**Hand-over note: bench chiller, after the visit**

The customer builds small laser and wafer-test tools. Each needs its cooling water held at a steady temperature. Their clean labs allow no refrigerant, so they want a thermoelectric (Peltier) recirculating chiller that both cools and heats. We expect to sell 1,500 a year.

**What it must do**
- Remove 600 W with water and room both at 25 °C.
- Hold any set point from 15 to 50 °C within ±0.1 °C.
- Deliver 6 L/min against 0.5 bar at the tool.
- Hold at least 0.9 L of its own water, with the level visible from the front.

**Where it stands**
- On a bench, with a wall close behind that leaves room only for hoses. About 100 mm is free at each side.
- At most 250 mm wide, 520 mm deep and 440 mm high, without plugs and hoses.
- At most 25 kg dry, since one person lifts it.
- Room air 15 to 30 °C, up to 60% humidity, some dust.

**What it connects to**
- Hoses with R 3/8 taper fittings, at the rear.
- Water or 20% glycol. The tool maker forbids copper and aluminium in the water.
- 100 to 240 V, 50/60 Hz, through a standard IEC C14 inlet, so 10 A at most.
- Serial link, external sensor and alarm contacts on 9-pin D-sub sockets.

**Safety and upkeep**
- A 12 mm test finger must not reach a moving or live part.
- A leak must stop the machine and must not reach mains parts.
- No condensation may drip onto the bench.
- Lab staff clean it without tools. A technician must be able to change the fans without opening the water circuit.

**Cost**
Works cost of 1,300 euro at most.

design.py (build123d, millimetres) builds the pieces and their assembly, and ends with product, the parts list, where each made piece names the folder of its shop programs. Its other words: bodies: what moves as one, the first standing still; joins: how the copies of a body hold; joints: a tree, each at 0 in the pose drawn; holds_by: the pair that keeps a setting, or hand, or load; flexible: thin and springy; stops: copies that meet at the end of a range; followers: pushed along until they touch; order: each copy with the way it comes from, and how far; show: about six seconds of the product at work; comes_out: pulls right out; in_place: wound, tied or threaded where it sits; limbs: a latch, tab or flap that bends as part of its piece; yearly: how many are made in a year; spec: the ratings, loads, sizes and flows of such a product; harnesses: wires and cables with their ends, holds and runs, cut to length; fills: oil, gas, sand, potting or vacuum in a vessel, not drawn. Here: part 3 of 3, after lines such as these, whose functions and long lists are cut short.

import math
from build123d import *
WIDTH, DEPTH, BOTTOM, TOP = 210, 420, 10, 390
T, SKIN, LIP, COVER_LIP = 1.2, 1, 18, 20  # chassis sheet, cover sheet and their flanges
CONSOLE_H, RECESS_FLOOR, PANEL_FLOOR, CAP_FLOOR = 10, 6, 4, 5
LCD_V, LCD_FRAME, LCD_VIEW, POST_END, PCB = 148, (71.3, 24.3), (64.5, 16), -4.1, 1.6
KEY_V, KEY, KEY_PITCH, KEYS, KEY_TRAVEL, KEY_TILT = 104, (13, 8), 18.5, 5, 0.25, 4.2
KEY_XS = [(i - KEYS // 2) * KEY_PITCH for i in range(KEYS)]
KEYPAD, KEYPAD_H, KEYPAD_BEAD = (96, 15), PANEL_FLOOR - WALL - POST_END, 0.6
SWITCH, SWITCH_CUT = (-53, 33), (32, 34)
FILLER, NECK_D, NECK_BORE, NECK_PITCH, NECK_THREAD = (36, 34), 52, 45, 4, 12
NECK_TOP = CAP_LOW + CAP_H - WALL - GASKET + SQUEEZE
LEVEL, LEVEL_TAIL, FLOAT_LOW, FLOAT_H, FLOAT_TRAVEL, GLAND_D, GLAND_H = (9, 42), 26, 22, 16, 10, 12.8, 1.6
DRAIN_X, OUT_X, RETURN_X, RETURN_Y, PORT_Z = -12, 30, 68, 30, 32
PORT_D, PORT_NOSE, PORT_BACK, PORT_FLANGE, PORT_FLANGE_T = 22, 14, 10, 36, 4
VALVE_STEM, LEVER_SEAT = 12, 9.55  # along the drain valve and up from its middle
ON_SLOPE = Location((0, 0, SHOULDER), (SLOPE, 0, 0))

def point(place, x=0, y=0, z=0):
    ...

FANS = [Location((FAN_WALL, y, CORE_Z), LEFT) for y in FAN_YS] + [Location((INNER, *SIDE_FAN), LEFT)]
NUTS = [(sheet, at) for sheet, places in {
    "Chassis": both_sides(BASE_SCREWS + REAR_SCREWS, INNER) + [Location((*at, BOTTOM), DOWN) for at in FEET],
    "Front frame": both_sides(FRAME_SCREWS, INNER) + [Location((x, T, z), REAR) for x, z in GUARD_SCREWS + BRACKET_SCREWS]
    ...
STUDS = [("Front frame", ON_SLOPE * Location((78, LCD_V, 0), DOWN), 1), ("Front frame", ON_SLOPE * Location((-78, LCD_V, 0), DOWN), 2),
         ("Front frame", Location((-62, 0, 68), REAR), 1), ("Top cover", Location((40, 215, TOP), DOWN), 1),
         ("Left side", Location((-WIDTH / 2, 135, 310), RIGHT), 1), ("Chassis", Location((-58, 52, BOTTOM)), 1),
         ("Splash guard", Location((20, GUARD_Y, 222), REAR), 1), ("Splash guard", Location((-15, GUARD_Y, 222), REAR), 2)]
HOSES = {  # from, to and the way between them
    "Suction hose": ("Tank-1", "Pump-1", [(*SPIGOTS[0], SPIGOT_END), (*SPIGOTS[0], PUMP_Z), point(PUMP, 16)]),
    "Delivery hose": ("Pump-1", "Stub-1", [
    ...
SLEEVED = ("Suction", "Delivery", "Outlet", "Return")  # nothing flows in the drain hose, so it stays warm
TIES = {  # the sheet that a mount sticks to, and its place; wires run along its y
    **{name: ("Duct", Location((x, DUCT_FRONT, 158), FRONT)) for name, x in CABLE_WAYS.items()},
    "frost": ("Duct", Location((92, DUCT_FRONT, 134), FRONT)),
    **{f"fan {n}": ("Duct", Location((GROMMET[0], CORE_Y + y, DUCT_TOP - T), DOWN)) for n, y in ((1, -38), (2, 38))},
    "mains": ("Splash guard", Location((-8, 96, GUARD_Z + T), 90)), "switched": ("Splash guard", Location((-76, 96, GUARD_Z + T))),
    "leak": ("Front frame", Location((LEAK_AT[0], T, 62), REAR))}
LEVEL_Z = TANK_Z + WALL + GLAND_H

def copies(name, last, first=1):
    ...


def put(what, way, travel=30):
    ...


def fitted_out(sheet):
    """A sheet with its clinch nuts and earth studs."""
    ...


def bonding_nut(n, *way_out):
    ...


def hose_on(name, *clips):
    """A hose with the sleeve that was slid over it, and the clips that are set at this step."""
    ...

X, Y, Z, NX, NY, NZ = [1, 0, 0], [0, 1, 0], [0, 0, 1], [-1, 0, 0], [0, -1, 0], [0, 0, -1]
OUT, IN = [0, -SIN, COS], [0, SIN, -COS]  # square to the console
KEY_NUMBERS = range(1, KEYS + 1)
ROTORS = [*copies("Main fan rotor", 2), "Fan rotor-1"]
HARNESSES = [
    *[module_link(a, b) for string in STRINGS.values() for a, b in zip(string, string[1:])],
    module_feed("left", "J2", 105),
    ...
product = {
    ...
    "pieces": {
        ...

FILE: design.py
        "Earth nut": {"bought": "ISO4032 M4"},
        "Inlet nut": {"bought": "ISO10511 M3"},
        **{f"{use} screw": {"bought": size} for size, uses in {
            "ISO7045 M4x5": ("Mount",), "ISO7045 M4x6": ("Foot", "Side", "Stay", "Cover", "Frame", "Guard", "Bracket", "Duct", "Fan plate", "Supply"),
            "ISO7045 M4x8": ("Pump",), "ISO7045 M4x10": ("Core",), "ISO7045 M4x45": ("Main fan",), "ISO7045 M3x6": ("Board", "Port"), "ISO10642 M3x10": ("Inlet",),
            "TAPPING 4.8x9.5": ("Fan",), "TAPPING 2.9x8": ("Front", "Console", "Tank"), "TAPPING 2.2x6.5": ("Post",)}.items() for use in uses},
    },
    "bodies": {"case": ["Chassis-1"], "cap": ["Cap-1", "Cap gasket-1"], "rocker": ["Rocker-1"], "float": ["Float-1"], "drain lever": ["Drain lever-1"],
               **{f"rotor {i}": [rotor] for i, rotor in enumerate(ROTORS, 1)}, **{f"plunger {i}": [f"Tact plunger-{i}"] for i in KEY_NUMBERS}},
    "joins": [
        *[[switch, "Key board-1", "solder"] for switch in copies("Tact switch", KEYS)],
        *[[skin, other, "braze"] for skin in copies("Plate skin", 2) for other in ("Plate frame-1", *copies("Plate fin", 2))],  # in vacuum, nickel foil
        *[[stub, "Plate frame-1", "braze"] for stub in copies("Stub", 2)],
        ["Tank lid-1", "Tank-1", "weld"],  # hot plate
        ["Centre strip-1", "Front panel-1", "glue"], ["Overlay-1", "Console-1", "glue"],  # self-adhesive, as are neck seal, masks and mounts
        ["Neck seal-1", "Console-1", "glue"], ["Display pane-1", "Console-1", "glue"], ["Edge tape-1", "Plate frame-1", "glue"],
        ["Foam mask-1", "Lower heat sink-1", "glue"], ["Foam mask-2", "Plate skin-2", "glue"],
        ["Gutter-1", "Front frame-1", "glue"],
        ["Drip tray-1", "Chassis-1", "glue"], ["Leak sensor-1", "Drip tray-1", "glue"], ["Air filter-1", "Left side-1", "magnet"],
        *[[f"{name} sleeve-1", f"{name} hose-1", "glue"] for name in SLEEVED],  # at the ends, against moist air
        *[[f"Tie mount-{i}", f"{sheet}-1", "glue"] for i, (sheet, _) in enumerate(TIES.values(), 1)],
        *[[pin, host, "press"] for name, count, host in (("Plate pin", 4, "Lower heat sink-1"), ("Pilot pin", 2, "Chassis-1"), ("Roof stud", 5, "Duct-1"))
          for pin in copies(name, count)],
        ["Cap gasket-1", "Cap-1", "press"],  # stretched over the cap's dimple
        ["Lid pad-1", "Tank lid-1", "press"],  # over the filler neck
        *[[standoff, "Duct-1", "press"] for standoff in copies("Standoff", 6)],
        *[[f"Clinch nut-{i}", f"{sheet}-1", "press"] for i, (sheet, _) in enumerate(NUTS, 1)],
        *[[f"Bonding stud-{i}", f"{sheet}-1", "press"] for i, (sheet, *_) in enumerate(STUDS, 1)],
        ["Mains switch-1", "Console-1", "snap"], ["Handle-1", "Right side-1", "snap"], ["Handle-2", "Left side-1", "snap"],
        *[[f"{name}-1", end, "clamp"] for name, hose in HOSES.items() for end in hose[:2]],
        *[[f"Hose clip-{2 * i + k}", f"{name}-1", "clamp"] for i, name in enumerate(HOSES) for k in (1, 2)],
    ],
    "joints": [
        {"name": "cap", "type": "screw", "on": "case", "moves": "cap", "at": point(ON_SLOPE, *FILLER, NECK_TOP), "axis": OUT,
         "pitch": NECK_PITCH, "range": [0, 1080], "comes_out": True},
        {"name": "power", "type": "hinge", "on": "case", "moves": "rocker", "at": point(ON_SLOPE, *SWITCH, CONSOLE_H), "axis": NX,
         "range": [0, 16], "holds_by": ["Mains switch-1", "Rocker-1"]},
        {"name": "drain", "type": "hinge", "on": "case", "moves": "drain lever", "at": [DRAIN_X, DEPTH - T + PORT_NOSE + 1 + VALVE_STEM, PORT_Z + LEVER_SEAT],
         "axis": NZ, "range": [0, 90], "holds_by": ["Drain valve-1", "Drain lever-1"]},
        {"name": "level", "type": "slide", "on": "case", "moves": "float", "at": [*LEVEL, LEVEL_Z], "axis": Z,
         "range": [0, FLOAT_TRAVEL], "holds_by": "load"},
        *[{"name": f"fan {i}", "type": "hinge", "on": "case", "moves": f"rotor {i}", "at": point(at, z=15), "axis": X} for i, at in enumerate(FANS, 1)],
        *[{"name": f"contact {i}", "type": "slide", "on": "case", "moves": f"plunger {i}", "at": point(ON_SLOPE, x, KEY_V), "axis": IN,
           "range": [0, KEY_TRAVEL]} for i, x in enumerate(KEY_XS, 1)],
    ],
    "followers": [{"joint": f"contact {i}", "between": [f"Tact plunger-{i}", f"key {i}"], "toward": -1} for i in KEY_NUMBERS],
    "stops": [{"joint": "level", "at": at, "between": ["Float-1", "Level switch-1"]} for at in (0, FLOAT_TRAVEL)],
    "limbs": [{"name": f"key {i}", "of": "Keypad-1", "at": point(ON_SLOPE, x, KEY_V - KEYPAD[1] / 2, POST_END + KEYPAD_H),
               "axis": NX, "range": [0, KEY_TILT],
               "box": [[x - KEY_PITCH / 2 + 1, -6, KEYPAD_H - 1.1], [x + KEY_PITCH / 2 - 1, 6, 2 * KEYPAD_H]]} for i, x in enumerate(KEY_XS, 1)],
    "harnesses": HARNESSES,
    "order": [
        {"group": "liquid plate", "steps": [
            {"put": ["Plate skin-1"]}, put("Plate frame-1", Z), put(copies("Plate fin", 2), Z), put("Plate skin-2", Z), put(copies("Stub", 2), NY)]},
        {"group": "lagged plate", "steps": [
            {"put": ["@liquid plate"]}, {"put": ["Edge tape-1"], "in_place": "wound"}, put(["Sensor-1", "Thermostat-3"], NY, 60), put("Frost thermostat-1", X)]},
        # The tie bolts are run down until they touch, then given 1 turn crosswise in four steps.
        {"group": "core", "steps": [
            {"put": ["Lower heat sink-1"]}, put(copies("Plate pin", 4), Z), put("Foam mask-1", Z), put(copies("Peltier module", 8), Z),
            put("@lagged plate", Z), put("Foam mask-2", Z), put(copies("Peltier module", 16, 9), Z), put("Upper heat sink-1", Z),
            put(copies("Seat washer", 10), Z, 60), put(copies("Disc spring", 10), Z, 60), put(copies("Tie bolt", 10), Z, 100)]},
        {"group": "fan plate", "steps": fitted_out("Fan plate")},
        {"group": "supply", "steps": [{"put": ["Power supply-1"]}, put("Supply plate-1", NZ), put(copies("Supply screw", 4), NZ)]},
        {"group": "cooler", "steps": [
            *fitted_out("Duct"), put(copies("Standoff", 6) + copies("Roof stud", 5), NZ),
            put("@fan plate", X, 220), put(copies("Fan plate screw", 2), NY), put(copies("Fan plate screw", 4, 3), Y), put("Grommet-1", Z),
            put(copies("Tie mount", 5), NY), put(copies("Tie mount", 7, 6), NZ),
            # The fan plate's screws stay slack until the core is in.
            put("@core", X, 180), put(copies("Core screw", 4), NY), put(copies("Core screw", 8, 5), Y), put(copies("Thermostat", 2), NY, 50),
            put("Controller-1", Z, 130), put(copies("Board screw", 6), Z),
            *[put([f"Main fan-{i}", f"Main fan rotor-{i}"], NX, 50) for i in (1, 2)], put(copies("Main fan screw", 8), NX, 60),
            put("@supply", Z, 50), put(copies("Roof nut", 5, 3), Z, 130)]},
        {"group": "tank", "steps": [
            {"put": ["Tank-1"]}, put("Baffle-1", Z, 120), put(copies("Baffle screw", 2), Z, 120),
            put("Level seal-1", Z, 120), put(["Level switch-1", "Float-1"], Z, 140), put("Level nut-1", NZ, 40), put("Tank lid-1", Z), put("Lid pad-1", OUT, 150),
            put("Tank jacket-1", NZ, 150), put("Tank bracket-1", NZ, 40), put(copies("Tank screw", 4), NZ)]},
        {"group": "guard", "steps": [
            *fitted_out("Splash guard"), put(copies("Guard grommet", 4), Z), put(copies("Tie mount", 9, 8), Z)]},
        {"group": "keys", "steps": [{"put": ["Key board-1"]}, *[put([f"Tact switch-{i}", f"Tact plunger-{i}"], OUT) for i in KEY_NUMBERS]]},
        {"group": "console", "steps": [
            {"put": ["Console-1"]}, put("Display pane-1", OUT), put("Overlay-1", OUT), put(["Display-1", "Screen-1"], IN), put("Keypad-1", IN),
            put("@keys", IN), put(copies("Post screw", 8), IN), put(["Mains switch-1", "Rocker-1"], OUT, 50)]},
        {"group": "front", "steps": [
            *fitted_out("Front frame"), put("Gutter-1", NY, 60), put("Front panel-1", NY), put(copies("Front screw", 4), Y), put("Centre strip-1", NY),
            put("@console", OUT, 60), put(copies("Console screw", 4), IN), put("@tank", IN, 120), put(copies("Bracket screw", 2), Y),
            put("@guard", Y, 180), put(copies("Guard screw", 2), Y), put("Neck seal-1", OUT, 40), put("Tie mount-10", Y)]},
        {"group": "right side", "steps": [
            *fitted_out("Right side"), put("Handle-1", X), put(["Fan-1", "Fan rotor-1"], NX), put(copies("Fan screw", 4), X),
            put("Mains inlet-1", X), put(copies("Inlet screw", 2), X), put(copies("Inlet nut", 2), NX),
            put(copies("Signal socket", 3), NX), put(copies("Jack screw", 6), X),
            put("Earth stud-1", X), put("Toothed lock washer-1", NX), put("Earth nut-1", NX), put("Toothed lock washer-2", NX), put("Earth nut-2", NX)]},
        {"group": "cap", "steps": [{"put": ["Cap-1"]}, put("Cap gasket-1", IN)]},
        {"group": "left side", "steps": [*fitted_out("Left side"), bonding_nut(5)]}, {"group": "cover", "steps": [*fitted_out("Top cover"), bonding_nut(4)]},
        *fitted_out("Chassis"), bonding_nut(6), put(copies("Pilot pin", 2), NZ), put(copies("Foot", 4), NZ), put(copies("Foot screw", 4), NZ),
        put(["Port-1", "Port-2", "Drain port-1"], NY), put(copies("Port screw", 12), Y), put(["Drain valve-1", "Drain lever-1"], Y),
        {"put": ["Drip tray-1"], "path": [[0, -5, 0], [0, 0, 3], [0, -30, 0], [0, 0, 400]]}, put("Leak sensor-1", Z),
        *hose_on("Outlet", 6), *hose_on("Return", 7), *hose_on("Drain", 10),
        {"put": ["@cooler"], "path": [[0, 0, 12], [0, -25, 0], [0, 0, 400]]}, put(copies("Duct screw", 4), NZ),
        put(copies("Pump mount", 4), Z), put(copies("Pump lock washer", 8, 5), NZ), put(copies("Mount screw", 4), NZ),
        put("Pump-1", NY, 130), put(copies("Pump lock washer", 4), Z), put(copies("Pump screw", 4), Z),
        *hose_on("Delivery", 3, 4, 5, 9), *hose_on("Suction", 2),
        # The tank's spigots sink into their hoses as the front is set down.
        {"put": ["@front"], "path": [[0, 0, 24], [0, -220, 0]]}, put(copies("Roof nut", 2), Z), put(copies("Frame screw", 2), NZ),
        {"put": ["Hose clip-1", "Hose clip-8"], "in_place": "threaded"}, bonding_nut(3, [-60, 0, 0]), bonding_nut(8),
        put("@right side", X, 60), put(copies("Side screw", 9), X), bonding_nut(7, [0, 40, 20], [0, 0, 160]), bonding_nut(2, [-60, 0, 0]),
        put("@left side", NX), put([*copies("Side screw", 18, 10), "Stay screw-1"], NX), put("Air filter-1", NX), put("Handle-2", NX),
        bonding_nut(1, [-40, 0, 0], [0, 70, 0], [0, 0, 70]), put("@cover", Z), put(copies("Cover screw", 2), X), put(copies("Cover screw", 4, 3), NX), put("@cap", OUT),
    ],
    "show": [
        {"move": {"cap": 1080}, "seconds": 1.2}, {"move": {"level": FLOAT_TRAVEL}, "seconds": 0.4}, {"move": {"cap": 0}, "seconds": 1.2},
        {"move": {"power": 16}, "seconds": 0.4}, {"light": True, "seconds": 0.3},
        {"move": {"key 4": KEY_TILT}, "seconds": 0.2}, {"move": {"key 4": 0}, "seconds": 0.2},
        {"move": {f"fan {i}": 2160 for i in (1, 2, 3)}, "seconds": 2.5, "steady": True},
    ],
    "fills": [{"in": "Tank-1", "of": "water", "litres": 1.1}],
    "spec": {
        # The watts are its rating; it settles near 770 at full load.
        "size": [220, 503, 396], "grams": 19900, "volts": 230, "watts": 900, "bar": 1, "range_c": [10, 60],
        "wetted": ["Tank-1", "Tank lid-1", "Plate frame-1", "Drain port-1", "Drain valve-1", "Pump-1", "Sensor-1", "Cap-1", "Cap gasket-1",
                   "Level switch-1", "Float-1", "Level seal-1", "Baffle-1", *[f"{name}-1" for name in HOSES],
                   *[copy for name in ("Plate skin", "Plate fin", "Stub", "Port", "Baffle screw") for copy in copies(name, 2)]],
        "meets": ["water", "20% ethylene glycol"],
        "mates": [[copy, size, [x, DEPTH - T + PORT_NOSE, PORT_Z], Y]
                  for copy, size, x in (("Port-1", "Rp3/8", OUT_X), ("Port-2", "Rp3/8", RETURN_X), ("Drain port-1", "Rp1/4", DRAIN_X))],
        # The 1 bar holds from the pump onward; the tank breathes and stays at room pressure
        "flows": [{"of": "water", "bar": 1, "in": [RETURN_X, DEPTH + 8, PORT_Z], "out": [OUT_X, DEPTH + 8, PORT_Z]}],
        "loads": [{"in": "Plate frame-1", "bar": 1.5}],
    },
}
